**Background**

Rehabilitation clinics and home-care dealers need a motor-driven therapy cycle for people with paralysis, spasticity or weak limbs. The user stays seated in a chair or wheelchair. The machine moves the legs and arms, helps them, or resists them. Carers move it from room to room.

**Goals**

- Legs: up to 60 rpm, 10.8 N m lasting and 20 N m peak. Arms: up to 60 rpm, 5 N m lasting and 8 N m peak. Either or both may run.
- Carry a limp leg of 15 kg on one foot and an arm of 5 kg on one hand. Withstand pushes of 300 N on a foot and 100 N on a hand.
- Two foot circles: one of at most 80 mm radius, one of at least 110 mm.
- Arm axis adjustable by at least 90 mm in height and 80 mm in distance. The arm unit must turn away for leg training alone.
- Support calves up to 110 mm wide, with at least 60 mm of height adjustment.
- A touch picture of at least 250 mm diagonal, readable with the arm unit turned either way. The console must also fit VESA 75 mounts.
- One stop key must disconnect both motors without software. Restarting takes a deliberate act.

**Constraints**

- 500 machines a year, at a works cost of at most 3,000 euros.
- Mass at most 51 kg. It must pass a 700 mm doorway.
- It must not tip under a level force of a quarter of its weight at its top, from any direction.
- 230 V mains, 120 W at most. Class II to IEC 60601-1.
- Indoor use. Drives and internal cables must be out of reach.
- The maker is a sheet-metal and welding shop with its own lathes and mills. Special tools must pay for themselves at this volume, and assembly is by hand.

## Design

**What a limp leg asks of the drive**

Two legs balance each other, so one leg alone is the hard case. On a 70 mm crank, 15 kg needs 147 N × 0.07 m = 10.3 N m, just inside the lasting torque. On 125 mm it needs 18.4 N m, which only the peak covers. These radii give the small and large circles. An arm of 5 kg on a 100 mm crank needs 4.9 N m.

For strength, I add the peak torque to the leg's weight: 20 / 0.07 + 147 = 433 N. It acts over the middle of the sole, 168.5 mm from the machine's centre plane.

**Weight belongs at the back**

The patient pulls the machine toward himself, so the motor's place matters. A geared motor at the leg crank would be compact, but the motor weighs 5.2 kg. Moving it 386 mm forward from the rear axle shifts the centre of mass by about 34 mm and costs some 16 N of tipping resistance. I put it inside the rear tube, between the wheels.

The tube is 130 mm across with a 6 mm wall, as ballast. A 4 mm wall would save 3 kg but lose about 13 N at the top, and the machine would then fall short of a quarter of its weight. The tube's ends are steel for the same reason. The head's housing and the disc covers are 1.5 mm aluminium.

Two rubber feet stand 180 mm in front of the leg axis. A fixed crossbar further forward would obstruct the wheelchair, so this one draws out by 130 mm and is clamped by two M8 screws.

**One belt for the legs, two for the arms**

A PJ ribbed belt bears a pinion of 20 mm. With a 320 mm pulley inside the 360 mm leg disc, one stage gives 14.4:1 at the cords. The motor's 0.8 N m becomes 0.8 × 14.4 × 0.97 = 11.2 N m, and its 1.5 N m peak becomes 21 N m. An idler on the belt's back raises the wrap on the pinion from 141° to 176°. The belt is set to 125 N a strand. That puts 250 N on the motor shaft, which bears 300 N.

The same ratio idea fails in the head: 16.6:1 in one stage needs a pulley of about 370 mm, and the drive's ball is 192 mm across. Two stages, 20 to 76 and 26 to 132 mm, fit. They give 0.32 × 16.6 × 0.97² = 5.0 N m lasting and 9.4 N m peak, limited to 8.

The 320 mm pulley is sand cast in A356, since a pattern costs little at 500 a year. The small pulleys are turned from bar or billet.

**From crank to foot**

The leg shaft is 20 mm C45 in two 6004 bearings, 70 mm between centres. The nearer one sees 433 × 203.5 / 70 = 1.26 kN plus half the belt's pull, about 1.4 kN against 5 kN static. At the root of the 15 mm square, with its tapped hole, bending reaches about 130 MPa.

The cranks are laser-cut 12 mm S355. Each pedal spindle is thinnest at its 12.2 mm thread relief. If that took all the bending, it would see 433 × 106.5 / 178 = 259 MPa on every turn, so the spindle is quenched and tempered 42CrMo4. Fatigue at this notch, with the thread's preload, and at the shaft's square is still to be worked out. Its two 6202 bearings lie 15.9 mm apart, and the outer one carries 2.4 kN against 3.75 kN static.

The foot shell is 4 mm steel, cut and bent, with its sole 76 mm below the pedal's axis. An aluminium calf shell slides 70 mm on a spring-steel arm and leaves 122 mm inside its pad.

**A frame that is its own cover**

A tube frame would need large moulded covers, and their tools would weigh on the cost. Instead, two 2 mm steel sides, 60 mm wide together, form frame and cover. Their part-length round edges are flanged in a press, so these two parts need press tools. The pieces that we make and weld in between them are sawn, laser-cut, turned or milled.

**Raising, reaching and turning away**

An upright column under the same mouth would run into the leg pulley: the sleeve is 410 mm long and would end 271 mm above the floor, while the pulley's top is at 465 mm. I lean it to 57°, so it passes behind. Its 130 mm of travel gives 109 mm of height in six positions. A 120 N gas spring carries most of the head's weight along the column, estimated at 135 N. Pushed in, it gives about a quarter more, so friction must keep the lowered head from rising when the knob is loosened: to be tested.

On top, an aluminium carriage turns 180° on a hollow pin. A cone on the knob's spindle seats without play at either end. The head's box tube slides 100 mm over the carriage on acetal strips. A hardened dowel stops the turn and so protects the cable inside.

Each grip turns with its 12 mm spindle in plain bushes. A push of 100 N bends it with about 79 MPa at the groove that holds it in.

**Power, braking and the stop key**

A bought 108 W medical supply feeds both drives. They share 90 W, which leaves power for screen, computer and fan. Lasting torque at 60 rpm asks 68 W for the legs and 31 W for the arms, so both at once are not available.

When the patient drives the motors, a chopper burns the energy in a 6.8 ohm resistor, at 27² / 6.8 = 107 W. Resistor, heat sink and fan sit in the other half of the rear tube. The stop key breaks a self-holding circuit that feeds a relay in each motor's lead, and these part both motors from their bridges. Only the first green key restores it.

Inlet and supply share the hatch cover, so the inside mains lead is 17 mm long. One trunk cable runs from the leg board through a spring coil, up the column and through the swivel pin's 15 mm bore.

**Assembly and service**

The frame is welded and coated first. Stand, motor and idler go in, then pulley, belt and leg shaft. Disc, tube ends, wheels and pedals follow. The column goes in next, its gas spring pinned at the foot while still extended. The head is built on its box tube, lowered onto the swivel pin and covered; the console comes last.

The hatch gives access to idler, board and plugs. A new leg belt still means drawing the crank shaft.

**Check against the brief**

- Speed and torque: each drive reaches its speed by calculation, with 66 and 72 rpm at the motors' rated speeds. The lasting torques, 11.2 of 10.8 and 5.0 of 5 N m, rest on an assumed 3% loss a stage: they must be measured, and a motor or ratio changed if they fall short. The legs' lasting torque at 60 rpm takes 68 W of the shared 90 W before the motor's losses: to be tested. Missed with both drives at full torque and speed, and for the legs' peak at 60 rpm, which would take 126 W. The mains limit of 120 W covers neither, so I ask the buyer whether the drives may slow down there.
- Limb weights: not shown for the arm (4.9 of 5.0 N m), nor for the leg on the small foot circle (10.3 of 10.8 N m); both margins are thin. Missed on the large one: a single leg relies on peak torque and cannot be carried for long. That takes a stronger motor, unless the buyer wants it on the small circle only; I have yet to ask. The leg board must also reckon the motor's heat from its current, and lower the leg to the bottom of the circle before the thermal cut-out opens; this isn't in the model yet, and its timing is to be tested.
- Pushes of 300 and 100 N: to be tested. The frame's necks beside the leg bearings are the place to watch, at an estimated 140 MPa under peak load; their cut edges are ground free of nicks before coating. DC01 can yield at 140 MPa, so the sides are pressed from HC260LA, which yields at 260 MPa or more; its flanging must be tried.
- Foot circles: met, 70 and 125 mm.
- Arm axis: met, 109 mm in height, 100 mm in distance and 180° of turn.
- Calf support: met, 122 mm wide and 70 mm of adjustment.
- Picture: met, 307 mm; the screen turns 180°. VESA 75: the holes fit, but closed mounting plates would cover the cable's exit, 34 mm below the pattern's middle. Missed for these until the exit moves clear.
- Stop key: to be tested; its circuit needs no software.
- Drives and cables out of reach: missed at the slot under the head, whose rear part stays open for the carriage. At 40 mm wide it lets the 12 mm finger in as far as the cables, so a strip that moves with the carriage must close it. The rest is to be tested with test fingers.
- Doorway: met, 600 mm over the wheels.
- Mass: missed, at an estimated 58 kg. The ballast is the price of stability. Once the stance allows it, 7 kg and whatever the wider stance adds must come off, first from the rear tube's wall and ends, and tipping be worked out again.
- Tipping toward the patient: missed by estimate with the stand in and the head up or out; otherwise to be tested. With the stand in, the head low and back, and the centre of mass estimated 131 mm behind the leg axis, 570 N × 311 / 1,240 = 143 N, barely a quarter of the weight. With the head up and out this falls to about 112 N, and the stand must be drawn out, which gives 167 N. Nothing enforces that except the instructions. So the stand must be fixed drawn out, in a shape that leaves the wheelchair room, and a wheelchair's approach tried.
- Tipping backward and sideways: missed, at about 117 and 118 N with the head low, and about 90 N backward with the head turned round and out. The wheels have no brake, so the machine may roll first. Wheels and feet must stand wider, and the wheels farther back and braked, until every tipping line lies (1,240 + 109) / 4 = 337 mm from the centre of mass; the doorway may then ask for a lower screen. None of these changes to stance, brakes and mass is in the model below yet; all of them hold up its release.
- Mains: 230 V met; 120 W and IEC 60601-1 to be tested, including the resistor's temperature. The chopper's 107 W exceeds its rated 100 W, so lasting braking must be limited or the resistor be larger.
- Volume and cost: not costed, nor is it worked out whether press tools and moulds pay for themselves; both are due before release. The self-covering frame, bought drives and few moulds serve them.

design.py (build123d, millimetres) builds the pieces and their assembly, and ends with product, the parts list, where each made piece names the folder of its shop programs. Its other words: bodies: what moves as one, the first standing still; joins: how the copies of a body hold; joints: a tree, each at 0 in the pose drawn; stops: copies that meet at the end of a range; loops: pins that close a linkage; couples: gears, screws, belts and cables; cables: drawn only; order: each copy with the way it comes from, and how far; show: about six seconds of the product at work; carries: the load of its use; yearly: how many are made in a year; spec: the ratings, loads, sizes and flows of such a product; drives: what moves each axis; tools: tool points with their payload. Part 1 of 5:

FILE: design.py
"""Motor-driven therapy cycle for legs and arms.

x points to the patient, z up; x = 0 lies under the leg crank's axis. Left is the side at -y.
A corner of an outline is (u, v); a third number rounds it (positive) or chamfers it (negative).
"""
import math
from functools import cache

from build123d import *


SIDES = LEFT, RIGHT = -1, 1


def sin(angle):
    return math.sin(math.radians(angle))


def cos(angle):
    return math.cos(math.radians(angle))


def tan(angle):
    return math.tan(math.radians(angle))


def polar(radius, angle, about=(0, 0)):
    return about[0] + radius * cos(angle), about[1] + radius * sin(angle)


def circle_of(count, radius, first=0, about=(0, 0)):
    return [polar(radius, first + k * 360 / count, about) for k in range(count)]


def grid_of(half_u, half_v, about=(0, 0)):
    return [(about[0] + a * half_u, about[1] + b * half_v) for a in SIDES for b in SIDES]


# Tap drills, clearance holes and pitches of the metric threads
PITCH = {3: 0.5, 4: 0.7, 5: 0.8, 6: 1, 8: 1.25, 10: 1.5}
TAP_DRILL = {3: 2.5, 4: 3.3, 5: 4.2, 6: 5, 8: 6.8, 10: 8.5}
CLEAR = {3: 3.4, 4: 4.5, 5: 5.5, 6: 6.6, 8: 9, 10: 11}
CLINCH_HOLE = {"standoff 3": 4.2, "standoff 4": 7.1, "nut 3": 4.2, "nut 4": 5.4, "nut 5": 6.4, "stud 5": 5}

# Frame
LEG_Z = 305
LEG_AXIS = (0, LEG_Z)
WHEEL_D, WHEEL_IN, WHEEL_OUT = 150, 266, 300
REAR_AXIS = REAR_X, REAR_Z = (-386, WHEEL_D / 2)
TUBE_D, TUBE_WALL, TUBE_HALF = 130, 6, 250  # its heavy wall keeps the centre of mass well behind the front feet
FRAME_HALF, FRAME_T, ROOT_GAP = 30, 2, 0.2  # the sides are butt-welded across the gap
FRAME_IN = FRAME_HALF - FRAME_T
COLUMN_ANGLE, MOUTH, MOUTH_HALF = 57, (-28, 681), 40
FRONT_ANGLE, BEAM_ANGLE, EDGE_OFFSET = 65, -27, 143  # the column's front and the beam's top, and their distance from the leg axis
BEAM_Z, BEAM_R, NOSE_X = 12.5, 18, 165
LOBE_R, NECK_ROUND, ROLL_START, ROLL_END = 122, 20, 20, 95  # the sides inside the disc, the corners of their necks, and where the round edges run out
BELT_WINDOW, WINDOW_ANGLE = (104, 46, 10), 35
TUBE_SCREW_ANGLE, END_SCREW_Y, FLANGE_SCREW_Y, TRAY_SCREW_Y = -35, 238, 44, 134
LEAD_ANGLE, LEAD_HOLE_D, LEAD_BORE = -42, 20, 15  # the leads leave the rear tube through a grommet, away from the belt
HATCH, HATCH_LAP, HATCH_T = [(-302, 46, 6), (-8, 46, 6), (-8, 92, 6), (-85, 128, 6), (-302, 128, 6)], 14, 2  # in the right side, for belt, idler and plugs
HATCH_SCREWS = [(-309, 60), (-309, 115), *grid_of(60, 48, (-170, 87)), (-1, 66)]
INLET_AT, INLET_CUT, INLET_SCREWS = (-196, 74), (27.5, 47.5), [(-20, 0), (20, 0)]  # IEC 60320 module
STRAND_ANGLE, SHIELD_FROM, SHIELD_TO, SHIELD_Z, SHIELD_T = 50.3, 115, 320, 18, 1.5  # a strip over the belt's upper strand keeps the trunk cable off it
COIL_FROM, COIL_TURNS, COIL_PITCH = 110, 3, 9  # the trunk cable's spring coil lies on it
DRAIN_AT, DRAIN_D, VENT_AT, VENT_D, KNOB_NOTCH_D = (74, 53), 8, (-10, 6), 4, 18.4
SEAT = 0.005  # a bearing's seat lies so far inside its outer ring, M7, and outside its inner ring's bore, k5
SLIP = 0.03  # a keyed pulley's bore is so much over its shaft's size
LEG_HUB = [(18, 26), (25, 26, -0.5), (25, FRAME_HALF), (28, FRAME_HALF), (28, 42, -0.5), (21 - SEAT, 42, -0.5), (21 - SEAT, 29), (18, 29)]  # seat for a 6004
END_D, END_SEAT_D, END_SPIGOT, END_FLOOR, END_FACE = 142, 125, 230, 245, 265  # the tube is bored for the ends' spigots
TUBE_SEAT = [(END_SEAT_D / 2, TUBE_HALF, -0.5), (END_SEAT_D / 2, END_SPIGOT - 1), (TUBE_D / 2 - TUBE_WALL, END_SPIGOT - 5)]
REAR_TUBE = [(TUBE_D / 2, -TUBE_HALF), (TUBE_D / 2, TUBE_HALF), *TUBE_SEAT, *[(r, -y, *edge) for r, y, *edge in TUBE_SEAT[::-1]]]
TUBE_END = [(0, END_FLOOR), (52, END_FLOOR, 1), (52, END_SPIGOT, -1), (END_SEAT_D / 2 - 0.1, END_SPIGOT, -1), (END_SEAT_D / 2 - 0.1, TUBE_HALF), (END_D / 2, TUBE_HALF, -2),
            (END_D / 2, END_FACE - 2, -3), (12, END_FACE - 2), (12, END_FACE), (0, END_FACE)]

# Front stand
STAND_X, STAND_D, STAND_HALF, STAND_TRAVEL, STAND_FOOT_Y = 180, 35, 281, 130, 250
STAND_WALL, STEM, GUIDE, FOOT_HOLE = 2, 25, 30, 11
STAND_Z = BEAM_Z + FRAME_T + STAND_WALL + STEM / 2
GUIDE_FROM, GUIDE_TO, STEM_FROM, STAND_SCREW_X = -20, 146, -110, 60
STAND_NUT, STAND_SCREWS = (44, 17, 8), (-11, 11)

# Leg disc
DISC_R, DISC_EDGE_R, RIM_WALL, RIM_LEDGE_R = 180, 27, 3, 140
COVER_R, COVER_Y, COVER_T = 148, 44, 1.5
DISC_HALF = COVER_Y + COVER_T
COVER_SCREW_R, COVER_ANGLE = 106, 18
COVER_SCREWS = circle_of(4, COVER_SCREW_R, COVER_ANGLE, LEG_AXIS)
RIM_ANGLE = 180 + (FRONT_ANGLE + BEAM_ANGLE) / 2  # the middle of the rim's opening for the frame
RIM_NOTCH = [(25, -1), (26.5, 6), (32, 16), (46, 25), (62, 29), (85, 31), (190, 31), (190, -1)]

# Belt drives
RIB_PITCH, RIB_ANGLE, GROOVE_DEPTH, GROOVE_ROOT, RIB_HEIGHT, BELT_BACK = 2.34, 40, 2.1, 0.5, 1.8, 1.6  # ISO 9982 section PJ
WIDE_RIBS, NARROW_RIBS, PULLEY_HALF = 8, 4, 12
PINION_D, LEG_PULLEY_D, COUNTER_PULLEY_D, COUNTER_PINION_D, ARM_PULLEY_D = 20, 320, 76, 26, 132  # PJ bears 20 forward and 50 backward
MOTOR_D, MOTOR_PILOT_D, MOTOR_SCREW_R, MOTOR_FLAT, MOTOR_FLAT_L = 80, 25, 25, 1, 18
MOTOR_SHAFTS = LEG_MOTOR_SHAFT_D, ARM_MOTOR_SHAFT_D = 12, 8  # the leg belt is set to 125 N a strand, and pulls on the overhung pinion
LEG_PINION_BORE, ARM_PINION_BORE = (d + 0.02 for d in MOTOR_SHAFTS)
LEG_FLAT_R, ARM_FLAT_R = (d / 2 - MOTOR_FLAT for d in MOTOR_SHAFTS)
LEG_PINION_END, LEG_PINION_SCREW, ARM_PINION_END, ARM_PINION_SCREW = -20, (4, -16), 24.5, (4, 28)  # set screws on the shafts' flats: size and place
IDLER_D, IDLER_HALF, IDLER_ARM_T, IDLER_CLAMP, IDLER_PIVOT = 50, 13, 8, 20, 50
LEG_IDLER, LEG_IDLER_ANGLE, LEG_IDLER_SWING = (-225, 190), 12, (-20, 20)  # its swing takes up 18 of belt each way
LEG_INDEX_R, SENSOR_SCREWS, SENSOR_T = 153, 10, 8
LEG_MOTOR_Y, LEG_MOTOR_L, FLANGE_Y, FLANGE_CABLE, FLANGE_CABLE_D = 20, 210, 14, (-43, 0), 14
FLANGE_PLAY, FLANGE_ANGLE, FLANGE_SPREAD = 0.8, 45, 25  # the flange passes the raw bore freely; three screws draw it against the wall that the belt pulls it to
FLANGE_R, LEG_MOTOR_AXIS, MOTOR_TURN = TUBE_D / 2 - TUBE_WALL - FLANGE_PLAY, polar(FLANGE_PLAY, FLANGE_ANGLE, REAR_AXIS), LEAD_ANGLE + 180
MOTOR_FLANGE = [(MOTOR_PILOT_D / 2 + 0.02, FLANGE_Y), (FLANGE_R, FLANGE_Y, -1), (FLANGE_R, 52, -1), (50.5, 52, -1), (50.5, LEG_MOTOR_Y, 0.5),
                (MOTOR_PILOT_D / 2 + 0.02, LEG_MOTOR_Y, -0.5)]
PULLEY_HUB_HALF, PULLEY_HUB_R, PULLEY_RIM_R, PULLEY_WEB = 16, 24, 146, 8
PULLEY_WINDOWS, PULLEY_WINDOW_D = circle_of(6, 88, 30), 70
LEG_SHAFT_D, LEG_BEARING_Y, LEG_CLIP_Y, LEG_SQUARE, LEG_KEY = 20, 29, 41, 15, (6, 25, 3.5, 2.8)  # DIN 6885: width, length, depth in shaft and hub
PRESS = 0.03

# Electrics in the base
TRAY_T, TRAY_HALF, TRAY_FROM, TRAY_Z, TRAY_TAB, TRAY_TAB_SCREWS, TRAY_POST = 4, 40, 120, -5.2, -26, (33, -23), 60
RESISTOR_X, RESISTOR_SCREWS = 187, grid_of(17.5, 18.5)
SINK_L, SINK_BASE, FINS, FIN_T, FIN_H, FIN_PITCH = 84, 6, 11, 2, 30, 7.4  # the heat sink faces the resistor across the tray, with thermal paste in both joints
BAFFLE_X, BAFFLE_D, BAFFLE_T, BAFFLE_TAB_HALF, BAFFLE_SCREWS, BAFFLE_LEADS = 100, 116, 2, 18, [(-22, -10), (-22, 10)], -45  # it closes the tube round the fan
FAN_W, FAN_T, FAN_BORE, FAN_AT, FAN_SCREWS = 60, 25, 57, (18, 0), grid_of(25, 25)
AIR_IN, AIR_IN_SLOTS = (56, 4), [(-291 + 9 * k, 87) for k in range(8)]  # the air comes in through the hatch cover and the belt's window
AIR_OUT, AIR_OUT_SLOTS = (48, 6), [(11 * k, -200) for k in range(-2, 3)]  # and leaves under the back of the rear tube
SUPPLY_AT, SUPPLY_SIZE, SUPPLY_SCREWS = (-95, INLET_AT[1]), (130, 52, 33), grid_of(57, 18)
BOARD_SIZE, BOARD_MIDDLE, BOARD_T, BOARD_SCREWS, BOARD_STANDOFF, LEG_BOARD_AT = (84, 80), (0, 10), 1.6, (37, 14), 8, (-257, 97)
BOARD_HOLES = grid_of(*BOARD_SCREWS, BOARD_MIDDLE)
BOARD_PLUGS = {"link in": (26, 23.5), "link out": (26, -23.5), "motor": (-12, 37.5), "resistor": (4, 23.5), "encoder": (0, -25), "index": (-16, -25),
               "fan": (23, 41), "thermal switch": (32, 41)}

# Leg cranks, foot shells and calf guides
LEG_CRANK_ANGLE, PEDAL_RADII = 204, (70, 125)
LEG_CRANK_Y, LEG_CRANK_T = 50, 12
LEG_CRANK_OUT = LEG_CRANK_Y + LEG_CRANK_T
PEDAL_THREAD, PEDAL_PITCH = 14.29, 1.27  # 9/16 x 20 to ISO 6696, left-handed on the left side; greased and tightened to 35 N m
SHELL_Y, HOUSING_R, HOUSING_Y, HOUSING_BORE, PEDAL_BEARING_Y = 106, 27, 72.5, 30, 74
PEDAL_D, PEDAL_SEAT_D, PEDAL_BEARING_W, PEDAL_RING_L = 15, 35, 11, 4.9  # two 6202, each with a ring behind it
PEDAL_BEARINGS = [PEDAL_BEARING_Y + k * (PEDAL_BEARING_W + PEDAL_RING_L) for k in range(2)]
PEDAL_CLIP_Y = PEDAL_BEARINGS[1] + PEDAL_BEARING_W
HOUSING_SCREWS = circle_of(4, 22, 45)
RELIEF_R, RELIEF_Y, RELIEF_ROUND, SPINDLE_COLLAR_D, SPINDLE_COLLAR_Y = 6.1, LEG_CRANK_OUT - 2.5, 1, 24, 63.5
SPINDLE_NECK_R, SPINDLE_FLATS = 9.8, 15  # for a pedal spanner, between crank and housing
JOURNAL_R, PEDAL_GROOVE_R = PEDAL_D / 2 + SEAT, 7.15
PEDAL_SPINDLE = [(0, LEG_CRANK_Y), (PEDAL_THREAD / 2, LEG_CRANK_Y, -1), (PEDAL_THREAD / 2, RELIEF_Y), (RELIEF_R, RELIEF_Y, RELIEF_ROUND), (RELIEF_R, LEG_CRANK_OUT, RELIEF_ROUND),
                 (SPINDLE_COLLAR_D / 2, LEG_CRANK_OUT, -0.5), (SPINDLE_COLLAR_D / 2, SPINDLE_COLLAR_Y, -0.5), (SPINDLE_NECK_R, SPINDLE_COLLAR_Y), (SPINDLE_NECK_R, PEDAL_BEARING_Y),
                 (JOURNAL_R, PEDAL_BEARING_Y, 0.6), (JOURNAL_R, PEDAL_CLIP_Y), (PEDAL_GROOVE_R, PEDAL_CLIP_Y), (PEDAL_GROOVE_R, PEDAL_CLIP_Y + 1.1), (JOURNAL_R, PEDAL_CLIP_Y + 1.1),
                 (JOURNAL_R, PEDAL_CLIP_Y + 3, -0.5), (0, PEDAL_CLIP_Y + 3)]  # it ends inside the housing, behind the shell's closed wall
PEDAL_HOUSING = [(HOUSING_BORE / 2, HOUSING_Y), (HOUSING_R, HOUSING_Y, -1.5), (HOUSING_R, SHELL_Y, -0.5), (PEDAL_SEAT_D / 2 - SEAT, SHELL_Y, -0.5),
                 (PEDAL_SEAT_D / 2 - SEAT, PEDAL_BEARING_Y), (HOUSING_BORE / 2, PEDAL_BEARING_Y)]
PEDAL_RING = [(HOUSING_BORE / 2, 0), (PEDAL_SEAT_D / 2 - 0.1, 0, -0.3), (PEDAL_SEAT_D / 2 - 0.1, PEDAL_RING_L, -0.3), (HOUSING_BORE / 2, PEDAL_RING_L)]
SHELL_T, SHELL_BEND, SHELL_W, SOLE, TOE, HEEL, HEEL_FROM, HEEL_H, HEEL_R = 4, 5, 125, 76, -132, 121, 68, 60, 45
HEEL_T, SOLE_PAD_T, ANKLE_PAD_T, STRAP_T, TAPE_T = 2, 3, 5, 3, 1.5
ANKLE_PAD = [(-16, -66, 4), (21, -66, 4), (21, -8, 3), (92, -8, 6), (80, 32, 30), (-14, 36, 32), (-46, -8, 5), (-16, -8, 3)]  # its tongue lies between the straps
SHELL_TAPE, SHELL_TAPE_AT, SOLE_TAPE = (140, 20), (-3, -60), (50, 100)  # the loop-faced straps close on hook tape; the instep strap's tail folds under the sole
TOE_STRAP, INSTEP_STRAP = (-46, 55), (46, 45)  # place along the shell, and width
STRAP_RIVET_Z, STRAP_RIVET_EDGE, STRAP_TAIL, STRAP_IN, STRAP_OUT = -52, 8, -232, SHELL_T + STRAP_T / 2, SHELL_W + TAPE_T + STRAP_T / 2
CALF_PIVOT, CALF_BOSS_H, CALF_ARM_T, CALF_ARM_HALF, CALF_TAIL_HALF = (58, 10), 8, 4, 10, 6
CALF_LEAN, CALF_BACK = {LEFT: 24, RIGHT: 58}, 30
CALF_LOW, CALF_HIGH, CALF_HEIGHT = 155, 225, {LEFT: 195, RIGHT: 190}
CALF_T, CALF_R, CALF_H, CALF_X, CALF_EDGE, CALF_KNOB_Z, CALF_STUD_Z = 2, 68, 80, 14, -25, -70, -15  # the shell is bent by hand to the calf; it stands spread for an adult's
CALF_PAD_T, CALF_PAD_LIP, CALF_STRAP_W, CALF_TAPE_W = 5, 4, 44, 38  # a calf of 122 lies between the pads, which stand over every edge
CALF_BOSS = [(3, 0), (10, 0), (10, CALF_BOSS_H, -0.5), (3, CALF_BOSS_H)]
WASHER_T, THRUST_T, GUIDE_WASHER_T = 1.6, 1.5, 1

# Column
COLUMN_W, COLUMN_H, COLUMN_WALL, COLUMN_FOOT, COLUMN_TRAVEL = 60, 30, 2, -370, 130
SLEEVE_W, SLEEVE_H, SLEEVE_FOOT, SLEEVE_PLATE_T, LOWER_PLATE = 70, 40, -410, 3, -240  # sleeve and column are cold-drawn, without a bead inside
HEIGHT_KNOB_AT, COLUMN_STOP, SPRING_FOOT, SPRING_HEAD, SPRING_PIN_HOLE = -93, (-7, -158), (7, -398), (7, -171), 5.98
HEIGHT_HOLE_D, HEIGHT_HOLES = 6.8, [HEIGHT_KNOB_AT - k * COLUMN_TRAVEL / 5 for k in range(6)]  # for the knob's pin
LINER_PLAY, LINER_L, LINER_LIP, SLIDER_L, SLIDER_SPIGOT = 0.7, 30, 4, 15, 20  # the play takes the tubes' scatter; the head's weight and the knob close it
LINER_SCREWS, SLIDER_PIN, SLIDER_PIN_HOLE = [(0, -24), (0, 24)], (-5.5, COLUMN_FOOT + SLIDER_SPIGOT / 2), 2.98
EYE_SEAT, EYE_SEAT_TOP, EYE_POCKET, EYE_FLOOR, EYE_FUNNEL = (28, 35.6, 6), 10, (16, 6.4), -6.1, 4  # it leads the gas spring's lower eye onto the screw's axis
SPRING_GUIDE_D, TRUNK_X, TRUNK_HOLE_D = 17, -17, 15  # through the column's slider
WELD_BOSS = [(3, 0), (7.5, 0), (7.5, FRAME_IN - SLEEVE_H / 2, -0.5), (3, FRAME_IN - SLEEVE_H / 2)]
KNOB_BOSS = [(5, -2), (7, -2, -0.3), (7, 0), (9, 0), (9, 24, -1), (5.25, 24), (5.25, 15), (5, 15)]
KNOB_D, KNOB_H, KNOB_THREAD, DOG_D, DOG_L, KNOB_TURNS = 48, 36, 15, 6, 4, 3
LOCK_STEM, REACH_STEM, SPINDLE_THREAD = 38, 102, 22  # from the spindle's shoulder to its knob, and to its thread's end

# Swivel and distance slide
TOP_PLATE_Z, TOP_PLATE_T, DETENT_R, SWIVEL_KNOB_TILT = 774.5, 6, 54, 8
SWIVEL_X = MOUTH[0] + (TOP_PLATE_Z - MOUTH[1]) / tan(COLUMN_ANGLE)
SWIVEL_BORE, SWIVEL_SPIGOT, WELD_BEVEL = 15, 23, 3  # the trunk's plug passes the bore; the pin is welded from below
SWIVEL_PIN = [(SWIVEL_BORE / 2, 0, -0.5), (SWIVEL_SPIGOT / 2, 0, -WELD_BEVEL), (SWIVEL_SPIGOT / 2, TOP_PLATE_T), (12.47, TOP_PLATE_T), (12.47, 49, -1), (SWIVEL_BORE / 2, 49, -1.5)]
CONE_D, CONE_HEAD, CONE_TIP, CONE_OUT, CONE_TURNS = 12, 2, 5.5, 0.9, 4  # the swivel knob's cone draws into a seat; unscrewed, its head stops in the boss
CONE_STOP, SWIVEL_BOSS_D, SWIVEL_BOSS_END = CONE_HEAD + CONE_TURNS * PITCH[10], 16, 20
SWIVEL_BOSS = [(CONE_D / 2 + 0.25, CONE_HEAD), (SWIVEL_BOSS_D / 2 - 0.1, CONE_HEAD, -0.3), (SWIVEL_BOSS_D / 2 - 0.1, SWIVEL_BOSS_END, -1), (5, SWIVEL_BOSS_END), (5, CONE_STOP),
               (CONE_D / 2 + 0.25, CONE_STOP)]
CONE_RELIEF = (3.85, CONE_HEAD + 2.5)
SWIVEL_SPINDLE = [(0, -CONE_TIP), (DOG_D / 2, -CONE_TIP, -0.5), (DOG_D / 2, (DOG_D - CONE_D) / 2), (CONE_D / 2, 0), (CONE_D / 2, CONE_HEAD), (CONE_RELIEF[0], CONE_HEAD), CONE_RELIEF,
                  (5, CONE_RELIEF[1]), (5, LOCK_STEM + KNOB_THREAD, -1), (0, LOCK_STEM + KNOB_THREAD)]
SWIVEL_BUSH, SWIVEL_STOP_Z = (25, 28, 30, 35, 1.5), 816  # bore, outside, length, flange, its thickness
SPINE_W, SPINE_H, SPINE_WALL, SPINE_R, SPINE_Z, SPINE_FROM, SPINE_TO = 60, 30, 3, 6, 813, -190, 206  # EN 10305-5, without a bead inside
SPINE_TOP, SPINE_FLOOR = SPINE_Z + SPINE_H / 2, SPINE_Z - SPINE_H / 2 + SPINE_WALL
CARRIAGE_Z = TOP_PLATE_Z + TOP_PLATE_T + SWIVEL_BUSH[4]
CARRIAGE_FROM, CARRIAGE_TO, CARRIAGE_W, CARRIAGE_H, CARRIAGE_EDGE, NECK_HALF, NECK_W, REACH_TRAVEL = -75, 172, 52, 22, 1, 66, 36, 100
STOP_PIN_D, STOP_PIN_L, STOP_PIN_OUT, STOP_PIN_HOLE = 6, 20, 7, (5.98, 14.5)  # ISO 8734; it hangs from the carriage and stops the swinging head on the top plate
STOP_PIN_R, STOP_PIN_ANGLE, STOP_PLAY, STOP_RELIEF = 43, 169, 0.3, 1  # the play lets the cone seat; the relief keeps the knock off the swivel's set screw
STOP_HOOK, STOP_ROUND = (-45, 19), 1.5  # it meets a hook at the plate's back, and the end of a notch at its front
STOP_PIN_PATH = [polar(STOP_PIN_R, STOP_PIN_ANGLE + turn) for turn in (0, 90, 180)]
GLIDE, GLIDE_DEPTH, GLIDE_PROUD, GLIDES = (40, 6), 2.5, 0.8, grid_of(100, 21.2, (48.5, 0))  # the reach spindle bears between them at every reach
PAD_PRESS, PAD_LEAD, SIDE_PAD_D, SIDE_PAD_DEPTH, SIDE_PAD_PROUD = 0.08, 0.4, 12, 6, 0.95
SIDE_PADS = {LEFT: (-62, 132), RIGHT: (-44, 150)}  # a set screw from the left pushes each right pad out until the side play is gone
SIDE_PAD = [(0, -SIDE_PAD_DEPTH), ((SIDE_PAD_D + PAD_PRESS) / 2, -SIDE_PAD_DEPTH, -PAD_LEAD), ((SIDE_PAD_D + PAD_PRESS) / 2, SIDE_PAD_PROUD), (0, SIDE_PAD_PROUD)]
GIB_SCREW_L, GIB_ACCESS_D, STUD_GROOVE = 16, 6, (90, 8, 5)  # the groove passes the belly standoffs' studs: length, width, depth
REACH_KNOB_X, REACH_STOP_X = 49, SWIVEL_X + CARRIAGE_FROM - REACH_TRAVEL - 2.5

# Head
ARM_AXIS = ARM_X, ARM_Z = (328, 861)
HEAD_TILT, HEAD_TAPER, HEAD_R, HEAD_T, HEAD_BACK, HEAD_FRONT, HEAD_FLAT = 2.1, 3.85, 51.5, 1.5, -541, -35, 1.5
HEAD_SLOT_HALF, HEAD_SLOT_FROM = 20, -466
BALL_R, BALL_FLAT, BALL_BLEND, DOME_WALL, DOME_SCREW_R = 96, 84, 25, 3, 21.5
DOME_SCREWS = circle_of(4, DOME_SCREW_R, 45)
CAP_H, CAP_WALL, CAP_SKIRT = 9, 2.5, 3
REAR_SCREW_AT, HOUSING_STANDOFF = (-140, 843), 25
FRONT_SCREW_X, FRONT_SCREW_DIP, HOUSING_BOSS_D, HOUSING_BOSS_THREAD = -129, 10, 10, (4, 8)  # the front screws stand square to the housing's lower roll, on welded bosses
BELLY_FROM, BELLY_TO, BELLY_STANDOFF, BELLY_SCREWS = 106, 288, 15, (168, 200)
SOCKET_R = 17.5  # from the handle's axis to its socket's foot and sides
HANDLE_AXIS = HANDLE_X, HANDLE_Z = (-170, SPINE_TOP + SOCKET_R)
HANDLE_D, HANDLE_WALL, HANDLE_HALF, HANDLE_DEPTH, HANDLE_BEND, HANDLE_START, JOINER_SCREW_Y = 28, 2, 155, 170, 56, 4, 15
COLLAR_D = 42
SOCKET_HALF, SOCKET_H, SOCKET_BORE, SOCKET_LEAD, SOCKET_SLIT, SOCKET_NOTCH = 38, 45, 28.2, 1, 2, (8, 19)  # a slit block, notched into one clamp for each half of the handle
SOCKET_TOP, CLAMP_SCREW_Y, CLAMP_SCREW_UP = SOCKET_H - SOCKET_R, 21, 20.5  # M8, tightened to 16 N m
HANDLE_COLLAR = [(13.95, SOCKET_HALF, -0.5), (COLLAR_D / 2, SOCKET_HALF, -0.5), (COLLAR_D / 2, 56, 2), (15.5, 61), (13.95, 61, -0.3)]
HANDLE_JOINER = [(0, -30), (11.85, -30, -1), (11.85, 30, -1), (0, 30)]
BRIDGE_T, BRIDGE_Z, BRIDGE_FROM, BRIDGE_TO, HEAD_BOARD_X = 2.5, 862, -148, 38, -6

# Arm drive
PLATE_IN, PLATE_T = 21, 4
PLATE_OUT = PLATE_IN + PLATE_T
ARM_MOTOR, ARM_MOTOR_L, MOTOR_ADJUST, COUNTER_AXIS, FIRST_BELT_Y = (131.5, 872), 54, 4.5, (203, 872), 36
ARM_MOTOR_TURN = -12  # a key reaches each of its screws beside the first belt
ARM_IDLER, ARM_IDLER_ANGLE, ARM_IDLER_SWING = (234, 835), 0, (-11, 20)  # from end to end of its slot the second belt's path is 544 to 523.5
ARM_INDEX_R, ARM_INDEX_ANGLE = 48, 100
PLATE_NOSE = [(SPINE_TO, SPINE_TOP), (SPINE_TO, 792, 5), (300, 788, 15), (365, 835, 20), (365, 895, 20), (325, 925, 30)]
RIB_X, RIB_H = 178, 60
ARM_SHAFT_D, ARM_BEARING_Y, ARM_CLIP_Y, ARM_SQUARE, ARM_KEY, INNER_HALF = 17, 68, 78, 12, (5, 25, 3, 2.3), 17
HUB_BORE_R, HUB_BORE_TO, HUB_WAIST_R, HUB_WAIST_FROM, HUB_WAIST_TO = 20, 65, 22, 30, 62  # a thin tube between the weld's collar and the bearing's seat
ARM_HUB = [(HUB_BORE_R, 18), (22, 18, -0.5), (22, PLATE_OUT), (25, PLATE_OUT), (25, HUB_WAIST_FROM), (HUB_WAIST_R, HUB_WAIST_FROM), (HUB_WAIST_R, HUB_WAIST_TO), (25, HUB_WAIST_TO),
           (25, BALL_FLAT - DOME_WALL, -0.5), (17.5 - SEAT, BALL_FLAT - DOME_WALL, -0.5), (17.5 - SEAT, ARM_BEARING_Y), (15, ARM_BEARING_Y), (15, HUB_BORE_TO),
           (HUB_BORE_R, HUB_BORE_TO, 1.2)]  # seat for a 6003
COUNTER_D, COUNTER_BEARING_Y, COUNTER_CLIP_Y, COUNTER_END_Y, COUNTER_KEY, PULLEY_KEY = 12, 20, 28, 42, (4, 20, 2.5, 1.8), (4, 10, 2.5, 1.8)
COUNTER_CUP = [(12, 18), (18, 18, -0.5), (18, PLATE_OUT), (20, PLATE_OUT), (20, COUNTER_CLIP_Y, -0.5), (14 - SEAT, COUNTER_CLIP_Y, -0.5),
               (14 - SEAT, COUNTER_BEARING_Y), (12, COUNTER_BEARING_Y)]  # seat for a 6001
ARM_PULLEY_HOLES, ARM_PULLEY_HOLE_D = circle_of(5, 39, 36), 40

# Arm cranks and grips
ARM_CRANK_ANGLE, GRIP_R = 68, 100
BLOCK_Y, BLOCK_T, ARM_CRANK_T, BLOCK_SCREWS = 87, 10, 6, [(-6, -18), (-6, 18)]
ARM_CRANK_Y = BLOCK_Y + BLOCK_T
BOSS_IN, BOSS_OUT, BOSS_R, PLUNGER_Y, GRIP_BUSH = 76, 116, 16, 92, (12, 14, 12, 20, 1)
GUARD_Y, GUARD_T, GUARD_D, GRIP_D, GRIP_L = 119, 12, 92, 30, 115
GRIP_Y = GUARD_Y + GUARD_T
GRIP_BOSS = [(7, BOSS_IN, -0.5), (BOSS_R, BOSS_IN, 3), (BOSS_R, BOSS_OUT, -1), (7, BOSS_OUT, -0.5)]
PLUNGER_SEAT, PLUNGER_TRAVEL, GROOVE_R, GROOVE_FROM, GROOVE_TO = 23, 4, 3.8, PLUNGER_Y - 2.2, PLUNGER_Y + 2.2  # an index plunger's pin holds the grip in
NOSE_R, NOSE_SLOPE, NOSE_END = 3, 25, BOSS_IN - 5  # the spindle's nose lifts that pin as the grip is pushed in
GRIP_SPINDLE = [(0, NOSE_END), (NOSE_R, NOSE_END), (5.97, NOSE_END + (5.97 - NOSE_R) / tan(NOSE_SLOPE)), (5.97, GROOVE_FROM), (GROOVE_R, GROOVE_FROM), (GROOVE_R, GROOVE_TO),
                (5.97, GROOVE_TO), (5.97, BOSS_OUT + 1.2), (9, BOSS_OUT + 1.2), (9, GUARD_Y), (6, GUARD_Y), (6, 175, -1), (0, 175)]  # knurled under guard and grip
HAND_GUARD = [(5.95, GUARD_Y, -0.5), (GUARD_D / 2, GUARD_Y, 3), (GUARD_D / 2, GRIP_Y, 2), (5.95, GRIP_Y)]
GRIP = [(0, 180), (5.95, 180), (5.95, GRIP_Y, -0.5), (GRIP_D / 2, GRIP_Y), (GRIP_D / 2, GRIP_Y + GRIP_L, 12), (0, GRIP_Y + GRIP_L)]

# Screen post
POST_X, POST_D, POST_WALL, POST_FOOT, POST_STOP_Z, POST_BRAKE_Z, POST_COLLAR_D = -69, 25, 2, 867, 873, 882, 38
POST_SCREWS = [(5, POST_STOP_Z), (6, POST_BRAKE_Z)]
PEG_Z, PEG_D, PEG_L = 938, 10, 45
POST_SOCKET = [(7, BRIDGE_Z - BRIDGE_T, -0.5), (9, BRIDGE_Z - BRIDGE_T), (9, BRIDGE_Z), (19, BRIDGE_Z), (19, 900, -0.5), (14.5, 900, -0.5), (14.5, 865), (7, 865, -0.5)]
POST_BUSH = [(9, 865), (14.45, 865, -0.5), (14.45, 900), (POST_COLLAR_D / 2, 900), (POST_COLLAR_D / 2, 913, 2), (12.6, 913, -0.5), (12.6, POST_FOOT), (9, POST_FOOT)]
TILT_Z, TILT_FORWARD, TILT_BACK, TILT_SLEEVE_HALF, POST_CABLE_Z = 1105, 5.7, 24.3, 17.5, 1071
TILT_SLEEVE = [(4.1, -TILT_SLEEVE_HALF), (8, -TILT_SLEEVE_HALF, -0.3), (8, TILT_SLEEVE_HALF, -0.3), (4.1, TILT_SLEEVE_HALF)]
EAR_IN, BRACKET_T, VESA = TILT_SLEEVE_HALF + WASHER_T, 2.5, 75  # VESA 75, M4

# Console: x to the right, y up, z toward the patient, from the middle of its face
CONSOLE_X, CONSOLE_Z, CONSOLE_W, CONSOLE_H, CONSOLE_D, CONSOLE_R = -2, 1111, 320, 252, 41, 30
CONSOLE_WALL, CONSOLE_SEAM, CONSOLE_DRAFT, CONSOLE_DECK = 2.5, -33, 1.5, -11
PICTURE, PICTURE_Y, DISPLAY = (261, 163), 4.5, (276, 181)
GASKET_T, GASKET_SET = 1.5, 1  # free and squeezed
KEY_Y, KEY_D, KEY_XS = -100, 20, (-117, -81, 0, 81, 117)
KEY_BOARD, KEY_BOARD_SCREWS, KEY_PLUG_X, LINK_PLUG_X = (264, 24), (-99, -20, 20, 99), 40, -36
KEY = [(0, -5.5), (2, -5.5), (2.1, -1.5), (8.4, -1.5), (8.5, -3.5), (10, -5), (10.2, CONSOLE_DECK), (11.6, CONSOLE_DECK), (11.5, -CONSOLE_WALL), (9.8, -CONSOLE_WALL),
       (9.7, 0.8, 0.8), (0, 0.8)]
BEZEL_HOLES = [(-144, -73, 4), (0, 102, 3), (118, 106, 5)]  # buzzer, status lamp and light sensor
DECK_SIZE, DECK_T, DECK_SCREWS = (302, 176), 2, grid_of(145, 70, (0, PICTURE_Y))
TILT_Y, TILT_ARM = TILT_Z - CONSOLE_Z, CONSOLE_X - CONSOLE_D - POST_X
VESA_SCREWS, BACK_SCREWS, BACK_STANDOFF = grid_of(VESA / 2, VESA / 2, (0, TILT_Y)), grid_of(122, 68, (0, PICTURE_Y)), 25
COMPUTER_AT, COMPUTER_SIZE, COMPUTER_SCREWS = (96, 4), (100, 72), grid_of(46, 32)
USB_AT, USB_CUT, SERIAL_AT, SERIAL_CUT, BUFFER_Y = (-90, -45), (17, 10), (-90, -15), (32, 14), -106
VENTS = [(side * (58 + 8 * k), 45) for side in SIDES for k in range(7)]
PLUG_HEAD, PLUG_EDGE, TILT_STOP = 4, 1.6, (0, TILT_Y + 27.5)  # a fifth standoff backs the wall where the plug meets it
POST_TOP = TILT_Z + (TILT_ARM - PLUG_EDGE - (POST_D / 2 - PLUG_EDGE) * cos(TILT_BACK)) / sin(TILT_BACK) + PLUG_EDGE - PLUG_HEAD  # its plug stops the console


# ---------------------------------------------------------------- places

def across(at, y=0, side=RIGHT, angle=0):
    """A place at (x, z), y out from the middle on that side: its z points outward, its x along angle."""
    return Location(Plane((at[0], side * y, at[1]), x_dir=(cos(angle), 0, sin(angle)), z_dir=(0, side, 0)))


def toward(at, way):
    """A place whose z points along way."""
    return Location(Plane(at, z_dir=way))


def radial(y, angle, radius=TUBE_D / 2):
    """A place on the rear tube whose z points out from its axis."""
    x, z = polar(radius, angle, REAR_AXIS)
    return Location(Plane((x, y, z), x_dir=(0, -1, 0), z_dir=(cos(angle), 0, sin(angle))))


def on_motor(y):
    """A place on the leg motor's axis; the leads lie toward its -x."""
    return across(LEG_MOTOR_AXIS, y, RIGHT, MOTOR_TURN)


FLIP = Rot(180, 0, 0)
UPRIGHT = Rot(90, 0, 0)  # stands a side outline (x, z) up; its thickness runs toward -y
COLUMN = Pos(MOUTH[0], 0, MOUTH[1]) * Rot(0, 90 - COLUMN_ANGLE, 0)  # z up the column, x toward its front
HEAD = Pos(ARM_X, 0, ARM_Z) * Rot(0, -HEAD_TILT, 0)
CAP = HEAD * Pos(HEAD_BACK, 0, 0) * Rot(0, -90, 0)
TRAY = radial(0, TUBE_SCREW_ANGLE, TRAY_Z)
BAFFLE = TRAY * Pos(BAFFLE_X, 0, -TRAY_Z) * Rot(0, -90, 0)  # z along the rear tube toward its middle, x toward the heat sink's side
FAN = BAFFLE * Pos(*FAN_AT, BAFFLE_T)
STRAND = Pos(REAR_X, 0, REAR_Z) * Rot(0, -STRAND_ANGLE, 0)  # x along the leg belt's upper strand
CONSOLE = Location(Plane((CONSOLE_X, 0, CONSOLE_Z), x_dir=(0, 1, 0), z_dir=(1, 0, 0)))
CAP_SCREW = (CAP.inverse() * Pos(HANDLE_X, 0, HANDLE_Z)).position + Vector(0, 0, SOCKET_R)
TUBE_SCREW_ANGLES = [TUBE_SCREW_ANGLE - 120 * k for k in range(3)]
FLANGE_SCREW_ANGLES = [FLANGE_ANGLE + k * FLANGE_SPREAD for k in (-1, 0, 1)]
TUBE_SCREWS = [*[(side * END_SCREW_Y, angle) for side in SIDES for angle in TUBE_SCREW_ANGLES], *[(FLANGE_SCREW_Y, angle) for angle in FLANGE_SCREW_ANGLES], (-TRAY_SCREW_Y, TUBE_SCREW_ANGLE)]


# ---------------------------------------------------------------- sketches and features

def corners(points):
    """The ends of each corner's round or chamfer: (start, middle of the arc or None, end)."""
    found = []
    for k, (u, v, *size) in enumerate(points):
        here = Vector(u, v)
        if not size:
            found.append((here, None, here))
            continue
        back, on = ((Vector(*points[(k + step) % len(points)][:2]) - here).normalized() for step in (-1, 1))
        half = back.get_angle(on) / 2
        cut = size[0] / tan(half) if size[0] > 0 else -size[0]
        middle = here + (back + on).normalized() * size[0] * (1 / sin(half) - 1) if size[0] > 0 else None
        found.append((here + back * cut, middle, here + on * cut))
    return found


def outline(points, plane=Plane.XY):
    """A sketch through the corners."""
    if sum(a[0] * b[1] - a[1] * b[0] for a, b in zip(points, points[1:] + points[:1])) < 0:
        points = points[::-1]
    ends = corners(points)
    with BuildSketch(plane) as sketch:
        with BuildLine():
            for (start, middle, end), (following, _, _) in zip(ends, ends[1:] + ends[:1]):
                if middle is not None:
                    ThreePointArc(start, middle, end)
                elif (end - start).length > 1e-6:
                    Line(start, end)
                if (following - end).length > 1e-6:
                    Line(end, following)
        make_face()
    return sketch.sketch


def strip(points, thickness, plane=Plane.XY):
    """The section of a bent strip whose middle runs through the corners."""
    faces = []
    for side in SIDES:
        face = []
        for k, (u, v, *radius) in enumerate(points):
            here = Vector(u, v)
            ways = [(Vector(*b[:2]) - Vector(*a[:2])).normalized() for a, b in zip(points[max(k - 1, 0):k + 1], points[max(k - 1, 0) + 1:k + 2])]
            normal = Vector(-(ways[0].Y + ways[-1].Y), ways[0].X + ways[-1].X).normalized()
            moved = here + normal * side * thickness / 2 / cos(ways[0].get_angle(ways[-1]) / 2)
            turn = math.copysign(1, ways[0].cross(ways[-1]).Z)
            face.append((moved.X, moved.Y, *[r - turn * side * thickness / 2 for r in radius]))
        faces.append(face)
    return outline(faces[0] + faces[1][::-1], plane)


def section(points):
    """Half the section of a round piece, (radius, z), to revolve about z."""
    return outline(points, Plane.XZ)


def oval(length, width, plane=Plane.XY, at=(0, 0)):
    with BuildSketch(plane) as sketch:
        with Locations(at):
            SlotOverall(length, width)
    return sketch.sketch


def drill(at, along, d, depth):
    add(Solid.make_cylinder(d / 2, depth, Plane(at, z_dir=along)), mode=Mode.SUBTRACT)


def tap(at, along, size, depth):
    """A blind thread, drilled three pitches deeper."""
    drill(at, along, size, depth)
    drill(at, along, TAP_DRILL[size], depth + 3 * PITCH[size])


def countersink(at, along, size):
    """A seat for an ISO 10642 head."""
    add(Solid.make_cone(1.12 * size, size / 2, 0.62 * size, Plane(at, z_dir=along)), mode=Mode.SUBTRACT)


def rolled(start, end, radius, outward, sweep):
    """The inner face of an edge rolled about the axis from start to end, beginning at outward."""
    axis = Axis(start, Vector(end) - Vector(start))
    return Face.revolve(Edge.make_line(Vector(start) + Vector(outward) * radius, Vector(end) + Vector(outward) * radius), sweep, axis)


def sheet_on(face, thickness, *cuts):
    """Sheet on the outside of a rolled face; its edges are cut square to it, as in the flat."""
    for cut in cuts:
        face = face.cut(cut).faces().sort_by(SortBy.AREA)[-1]
    return max((Solid.thicken(face, way * thickness) for way in SIDES), key=lambda sheet: sheet.volume)


def beyond(at, way):
    """All that lies past a plane."""
    return Solid.make_cylinder(400, 400, Plane(at, z_dir=way))


def grooves(d, ribs, middle=0):
    """The corners of a ribbed pulley's grooves, by rising z."""
    top = GROOVE_ROOT / 2 + GROOVE_DEPTH * tan(RIB_ANGLE / 2)
    shape = ((0, -top), (GROOVE_DEPTH, -GROOVE_ROOT / 2), (GROOVE_DEPTH, GROOVE_ROOT / 2), (0, top))
    return [(d / 2 - deep, middle + (k - (ribs - 1) / 2) * RIB_PITCH + z) for k in range(ribs) for deep, z in shape]


def clip_groove(d, floor, y):
    """The corners of a DIN 471 groove whose inner flank lies at y, by rising z."""
    low, high = sorted((y, y + math.copysign(1.3 if d >= 18 else 1.1, y)))
    return [(d / 2 + SEAT, low), (floor / 2, low), (floor / 2, high), (d / 2 + SEAT, high)]


def keyseat(d, key, z=0):
    """Mills a key's seat on the +x side of a shaft."""
    extrude(oval(key[1], key[0], Plane((d / 2 - key[2], 0, z), x_dir=(0, 0, 1), z_dir=(1, 0, 0))), d / 2, mode=Mode.SUBTRACT)


def keyway(d, key):
    """Broaches a keyway on the +x side of a bore."""
    extrude(outline([(0, -key[0] / 2), (d / 2 + key[3], -key[0] / 2), (d / 2 + key[3], key[0] / 2), (0, key[0] / 2)]), 60, both=True, mode=Mode.SUBTRACT)


def flats(size, low, high, count):
    """Mills one, two or four flats on a round piece."""
    for angle in range(0, 360, 360 // count):
        add(Solid.make_box(10, 40, high - low, Plane((size / 2, -20, low))).rotate(Axis.Z, angle), mode=Mode.SUBTRACT)


def turned(points):
    with BuildPart() as piece:
        revolve(section(points), Axis.Z)
    return piece.part


def mirrored(part, plane):
    with BuildPart() as piece:
        add(part.mirror(plane))
    return piece.part


# ---------------------------------------------------------------- frame

def on_column(along, front):
    return polar(front, COLUMN_ANGLE - 90, polar(along, COLUMN_ANGLE, MOUTH))

def on_front(along, offset):
    return polar(along, FRONT_ANGLE, polar(offset, FRONT_ANGLE + 90, LEG_AXIS))


def on_beam(along, offset):
    return polar(along, BEAM_ANGLE, polar(offset, BEAM_ANGLE - 90, LEG_AXIS))


def meet(a, angle_a, b, angle_b):
    """Where two lines cross."""
    return polar(((b[0] - a[0]) * sin(angle_b) - (b[1] - a[1]) * cos(angle_b)) / sin(angle_b - angle_a), angle_a, a)


ROLL_OFFSET = EDGE_OFFSET + FRAME_HALF
NOSE_ALONG = (NOSE_X - on_beam(0, EDGE_OFFSET)[0]) / cos(BEAM_ANGLE)
NOSE = on_beam(NOSE_ALONG, ROLL_OFFSET)


def idler_screws(idler, angle):
    """The clamp screw and the pivot of an idler's arm."""
    return [polar(reach, angle, idler) for reach in (IDLER_CLAMP, IDLER_PIVOT)]


def idler_holes(idler, angle, swing):
    """Cuts the pivot hole and the arc that an idler's clamp screw swings in."""
    pivot, reach = idler_screws(idler, angle)[1], IDLER_PIVOT - IDLER_CLAMP
    with BuildSketch() as holes:
        with Locations(pivot):
            Circle(CLEAR[6] / 2)
        SlotArc(Edge.make_three_point_arc(*[polar(reach, angle + 180 + turn, pivot) for turn in (swing[0], 0, swing[1])]), CLEAR[6])
    extrude(holes.sketch, 40, both=True, mode=Mode.SUBTRACT)


def sensor_screws(axis, radius, angle):
    return [polar(side * SENSOR_SCREWS, angle + 90, polar(radius, angle, axis)) for side in SIDES]


BACK_TOP, BACK_FOOT = on_column(0, FRAME_HALF - MOUTH_HALF), on_column(-700, FRAME_HALF - MOUTH_HALF)
FRONT_TOP = meet(on_front(0, ROLL_OFFSET), FRONT_ANGLE, MOUTH, COLUMN_ANGLE - 90)
SILL_Z, SILL_FLAT = BEAM_Z + BEAM_R, FRAME_HALF - BEAM_R
RUN_OUT_ANGLE = math.degrees(math.atan2(FRAME_HALF, ROLL_END - ROLL_START))
NECK_ALONG, NECK_OFFSET = polar(NECK_ROUND * tan((90 + RUN_OUT_ANGLE) / 2), 180 - RUN_OUT_ANGLE, (ROLL_START, ROLL_OFFSET))  # each run-out blends into the neck's round


@cache
def make_left_frame_side():
    """Its four round edges are flanged in a press, and then trimmed."""
    tube = Solid.make_cylinder(TUBE_D / 2 + 0.1, 100, Plane((*REAR_AXIS, -50)))
    knob_boss = Solid.make_cylinder(KNOB_NOTCH_D / 2, 50, Plane((*on_column(HEIGHT_KNOB_AT, 35), 0), z_dir=(*polar(1, COLUMN_ANGLE - 90), 0)))
    sill_from = REAR_X + math.sqrt((TUBE_D / 2 + 0.1) ** 2 - (REAR_Z - BEAM_Z - FRAME_T) ** 2)
    relief = [(ROLL_START, ROLL_OFFSET), (NECK_ALONG, NECK_OFFSET, NECK_ROUND), (NECK_ALONG, LOBE_R - 10)]

    def run_out(on_edge):
        a, b = on_edge(ROLL_START, ROLL_OFFSET), on_edge(ROLL_END, EDGE_OFFSET)
        normal = Vector(a[1] - b[1], b[0] - a[0])
        return beyond(a, normal * math.copysign(1, normal.dot(Vector(LEG_AXIS) - Vector(a))))

    with BuildPart() as side:
        with BuildSketch(Plane.XY.offset(FRAME_IN)):
            add(outline([BACK_TOP, BACK_FOOT, (REAR_X, SILL_Z), (NOSE[0], SILL_Z), NOSE, *[(*on_beam(s, o), *r) for s, o, *r in relief], LEG_AXIS,
                         *[(*on_front(s, o), *r) for s, o, *r in relief[::-1]], FRONT_TOP]))
            with Locations(LEG_AXIS):
                Circle(LOBE_R)
                Circle(25.1, mode=Mode.SUBTRACT)
            fillet([vertices().sort_by_distance(on_edge(NECK_ALONG, LOBE_R))[0] for on_edge in (on_beam, on_front)], NECK_ROUND)
            with Locations(*COVER_SCREWS):
                Circle(CLINCH_HOLE["standoff 4"] / 2, mode=Mode.SUBTRACT)
            with Locations(REAR_AXIS):
                Circle(TUBE_D / 2 + 0.1, mode=Mode.SUBTRACT)
            with Locations(DRAIN_AT):
                Circle(DRAIN_D / 2, mode=Mode.SUBTRACT)
            with Locations(on_column(*VENT_AT)):
                Circle(VENT_D / 2, mode=Mode.SUBTRACT)
        extrude(amount=FRAME_T)
        add(sheet_on(rolled(BACK_FOOT, BACK_TOP, FRAME_IN, (0, 0, 1), -90), FRAME_T).cut(tube))
        add(sheet_on(rolled(on_front(ROLL_START, ROLL_OFFSET), polar(10, FRONT_ANGLE, FRONT_TOP), FRAME_IN, (0, 0, 1), 90), FRAME_T)
            .cut(beyond(MOUTH, polar(1, COLUMN_ANGLE)), run_out(on_front), knob_boss))
        add(sheet_on(rolled(on_beam(ROLL_START, ROLL_OFFSET), NOSE, FRAME_IN, (0, 0, 1), -90), FRAME_T).cut(run_out(on_beam)))
        add(sheet_on(rolled((REAR_X, SILL_Z, SILL_FLAT), (NOSE[0], SILL_Z, SILL_FLAT), BEAM_R - FRAME_T, (0, 0, 1), 90), FRAME_T).cut(tube, beyond((sill_from, 0), (-1, 0))))
        extrude(outline([(sill_from, BEAM_Z), (NOSE[0], BEAM_Z), (NOSE[0], BEAM_Z + FRAME_T), (sill_from, BEAM_Z + FRAME_T)]), SILL_FLAT)
        for x in STAND_SCREWS:
            drill((STAND_SCREW_X + x, BEAM_Z, 0), (0, 1, 0), CLEAR[8], FRAME_T)
        split(bisect_by=Plane.XY.offset(ROOT_GAP / 2))
    return side.part


def make_right_frame_side():
    half = make_left_frame_side().mirror(Plane.XY)
    with BuildPart() as side:
        add(half)
        with BuildSketch(Plane.XY.offset(-FRAME_HALF)):
            add(outline(HATCH))
            with Locations(*HATCH_SCREWS):
                Circle(CLINCH_HOLE["nut 4"] / 2)
            with Locations(*[on_column(along, front) for front, along in (COLUMN_STOP, SPRING_FOOT)]):
                Circle(7 / 2)
            with Locations(*sensor_screws(LEG_AXIS, LEG_INDEX_R, RIM_ANGLE)):
                Circle(CLEAR[3] / 2)
        extrude(amount=FRAME_T, mode=Mode.SUBTRACT)
        idler_holes(LEG_IDLER, LEG_IDLER_ANGLE, LEG_IDLER_SWING)
    return side.part


def make_hatch_cover():
    """It carries the mains inlet and the supply."""
    with BuildPart() as cover:
        with BuildSketch():
            add(outline(HATCH))
            offset(amount=HATCH_LAP)
            with Locations(*HATCH_SCREWS):
                Circle(5 / 2, mode=Mode.SUBTRACT)
            with Locations(INLET_AT):
                RectangleRounded(*INLET_CUT, 1, mode=Mode.SUBTRACT)
                with Locations(*INLET_SCREWS):
                    Circle(CLINCH_HOLE["nut 3"] / 2, mode=Mode.SUBTRACT)
            with Locations(SUPPLY_AT):
                with Locations(*SUPPLY_SCREWS):
                    Circle(CLEAR[3] / 2, mode=Mode.SUBTRACT)
            with Locations(*AIR_IN_SLOTS):
                SlotOverall(*AIR_IN, rotation=90, mode=Mode.SUBTRACT)
        extrude(amount=HATCH_T)
    return cover.part


TUBE_HOLES = [((0, y, 0), (sin(WINDOW_ANGLE - angle), 0, cos(WINDOW_ANGLE - angle)), d)
              for y, angle, d in [*[(*screw, CLEAR[5]) for screw in TUBE_SCREWS], (0, LEAD_ANGLE, LEAD_HOLE_D)]]


def make_rear_tube():
    """The belt's window faces +z."""
    with BuildPart() as tube:
        revolve(outline(REAR_TUBE), Axis.Y)
        with BuildSketch():
            RectangleRounded(*BELT_WINDOW)
        extrude(amount=TUBE_D, mode=Mode.SUBTRACT)
        with BuildSketch():
            with Locations(*AIR_OUT_SLOTS):
                SlotOverall(*AIR_OUT, rotation=90)
        extrude(amount=-TUBE_D, mode=Mode.SUBTRACT)
        for at, way, d in TUBE_HOLES:
            drill(at, way, d, TUBE_D)
    return tube.part


END_HOLES = circle_of(3, END_SEAT_D / 2)


def make_tube_end():
    with BuildPart() as end:
        revolve(section(TUBE_END), Axis.Z)
        drill((0, 0, END_FACE), (0, 0, -1), 10, END_FACE - END_FLOOR)
        for x, y in END_HOLES:
            drill((x, y, END_SCREW_Y), (-x, -y, 0), 5, 12)
        for side in SIDES:  # for the tray
            tap((TRAY_TAB_SCREWS[1], side * TRAY_TAB_SCREWS[0], END_FLOOR), (0, 0, 1), 4, 8)
    return end.part


def make_leg_hub():
    return turned(LEG_HUB)


def make_weld_boss():
    return turned(WELD_BOSS)


def make_knob_boss():
    return turned(KNOB_BOSS)


def make_column_sleeve():
    with BuildPart() as sleeve:
        with BuildSketch():
            SlotOverall(SLEEVE_W, SLEEVE_H)
            SlotOverall(SLEEVE_W - 2 * COLUMN_WALL, SLEEVE_H - 2 * COLUMN_WALL, mode=Mode.SUBTRACT)
        extrude(amount=SLEEVE_FOOT)
        drill((0, 0, HEIGHT_KNOB_AT), (1, 0, 0), 14, SLEEVE_W)
        drill((COLUMN_STOP[0], 0, COLUMN_STOP[1]), (0, 1, 0), CLEAR[6], SLEEVE_H)
        drill((SPRING_FOOT[0], -SLEEVE_H, SPRING_FOOT[1]), (0, 1, 0), CLEAR[6], 2 * SLEEVE_H)
    return sleeve.part


def make_gas_spring_seat():
    """Its origin is the middle of the eye, which stands on the pocket's floor."""
    with BuildPart() as seat:
        with BuildSketch(Plane.XY.offset(EYE_SEAT_TOP)):
            RectangleRounded(*EYE_SEAT)
        extrude(amount=SLEEVE_FOOT - SPRING_FOOT[1] - EYE_SEAT_TOP)
        extrude(oval(*EYE_POCKET, Plane.XY.offset(EYE_FLOOR)), EYE_SEAT_TOP - EYE_FLOOR, mode=Mode.SUBTRACT)
        chamfer(seat.faces().sort_by(Axis.Z)[-1].inner_wires()[0].edges(), EYE_FUNNEL)
        drill((0, -SLEEVE_H, 0), (0, 1, 0), CLEAR[6], 2 * SLEEVE_H)
    return seat.part


def make_sleeve_plate():
    with BuildPart() as plate:
        with BuildSketch():
            SlotOverall(2 * (MOUTH_HALF - FRAME_T) - 0.4, 2 * FRAME_IN - 0.4)
            SlotOverall(SLEEVE_W + 0.3, SLEEVE_H + 0.3, mode=Mode.SUBTRACT)
            with Locations(*LINER_SCREWS):
                Circle(3 / 2, mode=Mode.SUBTRACT)
        extrude(amount=SLEEVE_PLATE_T)
    return plate.part


def make_belt_shield():
    with BuildPart() as shield:
        with BuildSketch():
            Rectangle(SHIELD_TO - SHIELD_FROM, 2 * FRAME_IN - 1, align=Align.MIN)
        extrude(amount=SHIELD_T)
    return shield.part


# ---------------------------------------------------------------- front stand

def box_tube(width, height, wall, radius):
    with BuildSketch(Plane.YZ) as ring:
        RectangleRounded(width, height, radius)
        RectangleRounded(width - 2 * wall, height - 2 * wall, radius - wall, mode=Mode.SUBTRACT)
    return ring.sketch


def make_stand_guide():
    with BuildPart() as guide:
        extrude(box_tube(GUIDE, GUIDE, STAND_WALL, 4), GUIDE_TO - GUIDE_FROM)
        for x in STAND_SCREWS:
            drill((STAND_SCREW_X + x - GUIDE_FROM, 0, 0), (0, 0, -1), CLEAR[8], GUIDE)
    return guide.part


STEM_SLOT = (STAND_SCREW_X - STAND_TRAVEL / 2 - STAND_X, STAND_TRAVEL + 2 * STAND_SCREWS[1] + 8, 8.5)  # middle, length, width; its ends stop the stand
STEM_END = -math.sqrt((STAND_D / 2) ** 2 - (STEM / 2 - 1) ** 2)


def make_stand_stem():
    with BuildPart() as stem:
        extrude(Pos(STEM_FROM - STAND_X, 0, 0) * box_tube(STEM, STEM, STAND_WALL, 4), STAND_X - STEM_FROM + STEM_END)
        drill((0, -STEM, 0), (0, 1, 0), STAND_D, 2 * STEM)
        extrude(oval(*STEM_SLOT[1:], at=(STEM_SLOT[0], 0)), -STEM, mode=Mode.SUBTRACT)
    return stem.part


def make_stand_tube():
    with BuildPart() as tube:
        with BuildSketch(Plane.XZ):
            Circle(STAND_D / 2)
            Circle(STAND_D / 2 - STAND_WALL, mode=Mode.SUBTRACT)
        extrude(amount=STAND_HALF, both=True)
        for side in SIDES:
            drill((0, side * STAND_FOOT_Y, 0), (0, 0, -1), FOOT_HOLE, STAND_D)
    return tube.part


def make_stand_nut():
    with BuildPart() as nut:
        with BuildSketch():
            RectangleRounded(*STAND_NUT[:2], 3)
            with Locations(*[(x, 0) for x in STAND_SCREWS]):
                Circle(8 / 2, mode=Mode.SUBTRACT)
        extrude(amount=STAND_NUT[2])
    return nut.part


NOSE_FACE, NOSE_FLOOR, NOSE_CROWN, NOSE_WALL = NOSE[0] + 4 - GUIDE_TO, BEAM_Z + FRAME_T + 0.2 - STAND_Z, NOSE[1] - STAND_Z, 2.5


def nose_section(x, inset):
    floor, half, corner = NOSE_FLOOR + inset, FRAME_IN - 0.2 - inset, BEAM_R - FRAME_T - inset
    with BuildSketch(Plane.YZ.offset(x)) as nose:
        with Locations((0, NOSE_CROWN)):
            Ellipse(half, (FRAME_IN - 0.2) * cos(BEAM_ANGLE) - inset)
            Rectangle(2 * FRAME_HALF, FRAME_HALF, align=(Align.CENTER, Align.MAX), mode=Mode.SUBTRACT)
        add(outline([(-half, NOSE_CROWN), (-half, floor, corner), (half, floor, corner), (half, NOSE_CROWN)]))
    return nose.sketch


def before_nose(back=0):
    """All that lies in front of the bush's face, or of a face so far behind it."""
    knee = NOSE_FACE - back, NOSE_CROWN
    with BuildPart() as room:
        extrude(outline([(knee[0], -80), knee, polar(100, 90 + BEAM_ANGLE, knee), (100, 100), (100, -80)], Plane.XZ), 80, both=True)
    return room.part


def make_nose_bush():
    """It closes the frame's nose; its sleeve stands on the guide's end."""
    with BuildPart() as room:
        loft([nose_section(0, NOSE_WALL), nose_section(25, NOSE_WALL + 0.4)])
        add(before_nose(NOSE_WALL), mode=Mode.SUBTRACT)
        with BuildSketch(Plane.YZ):
            RectangleRounded(GUIDE, GUIDE, 3)
        extrude(amount=25, taper=-1, mode=Mode.SUBTRACT)
    with BuildPart() as bush:
        loft([nose_section(0, 0.4), nose_section(25, 0)])
        add([before_nose(), room.part], mode=Mode.SUBTRACT)
        with BuildSketch(Plane.YZ):
            RectangleRounded(STEM + 0.9, STEM + 0.9, 4)
        extrude(amount=25, taper=0.75, mode=Mode.SUBTRACT)
    return bush.part
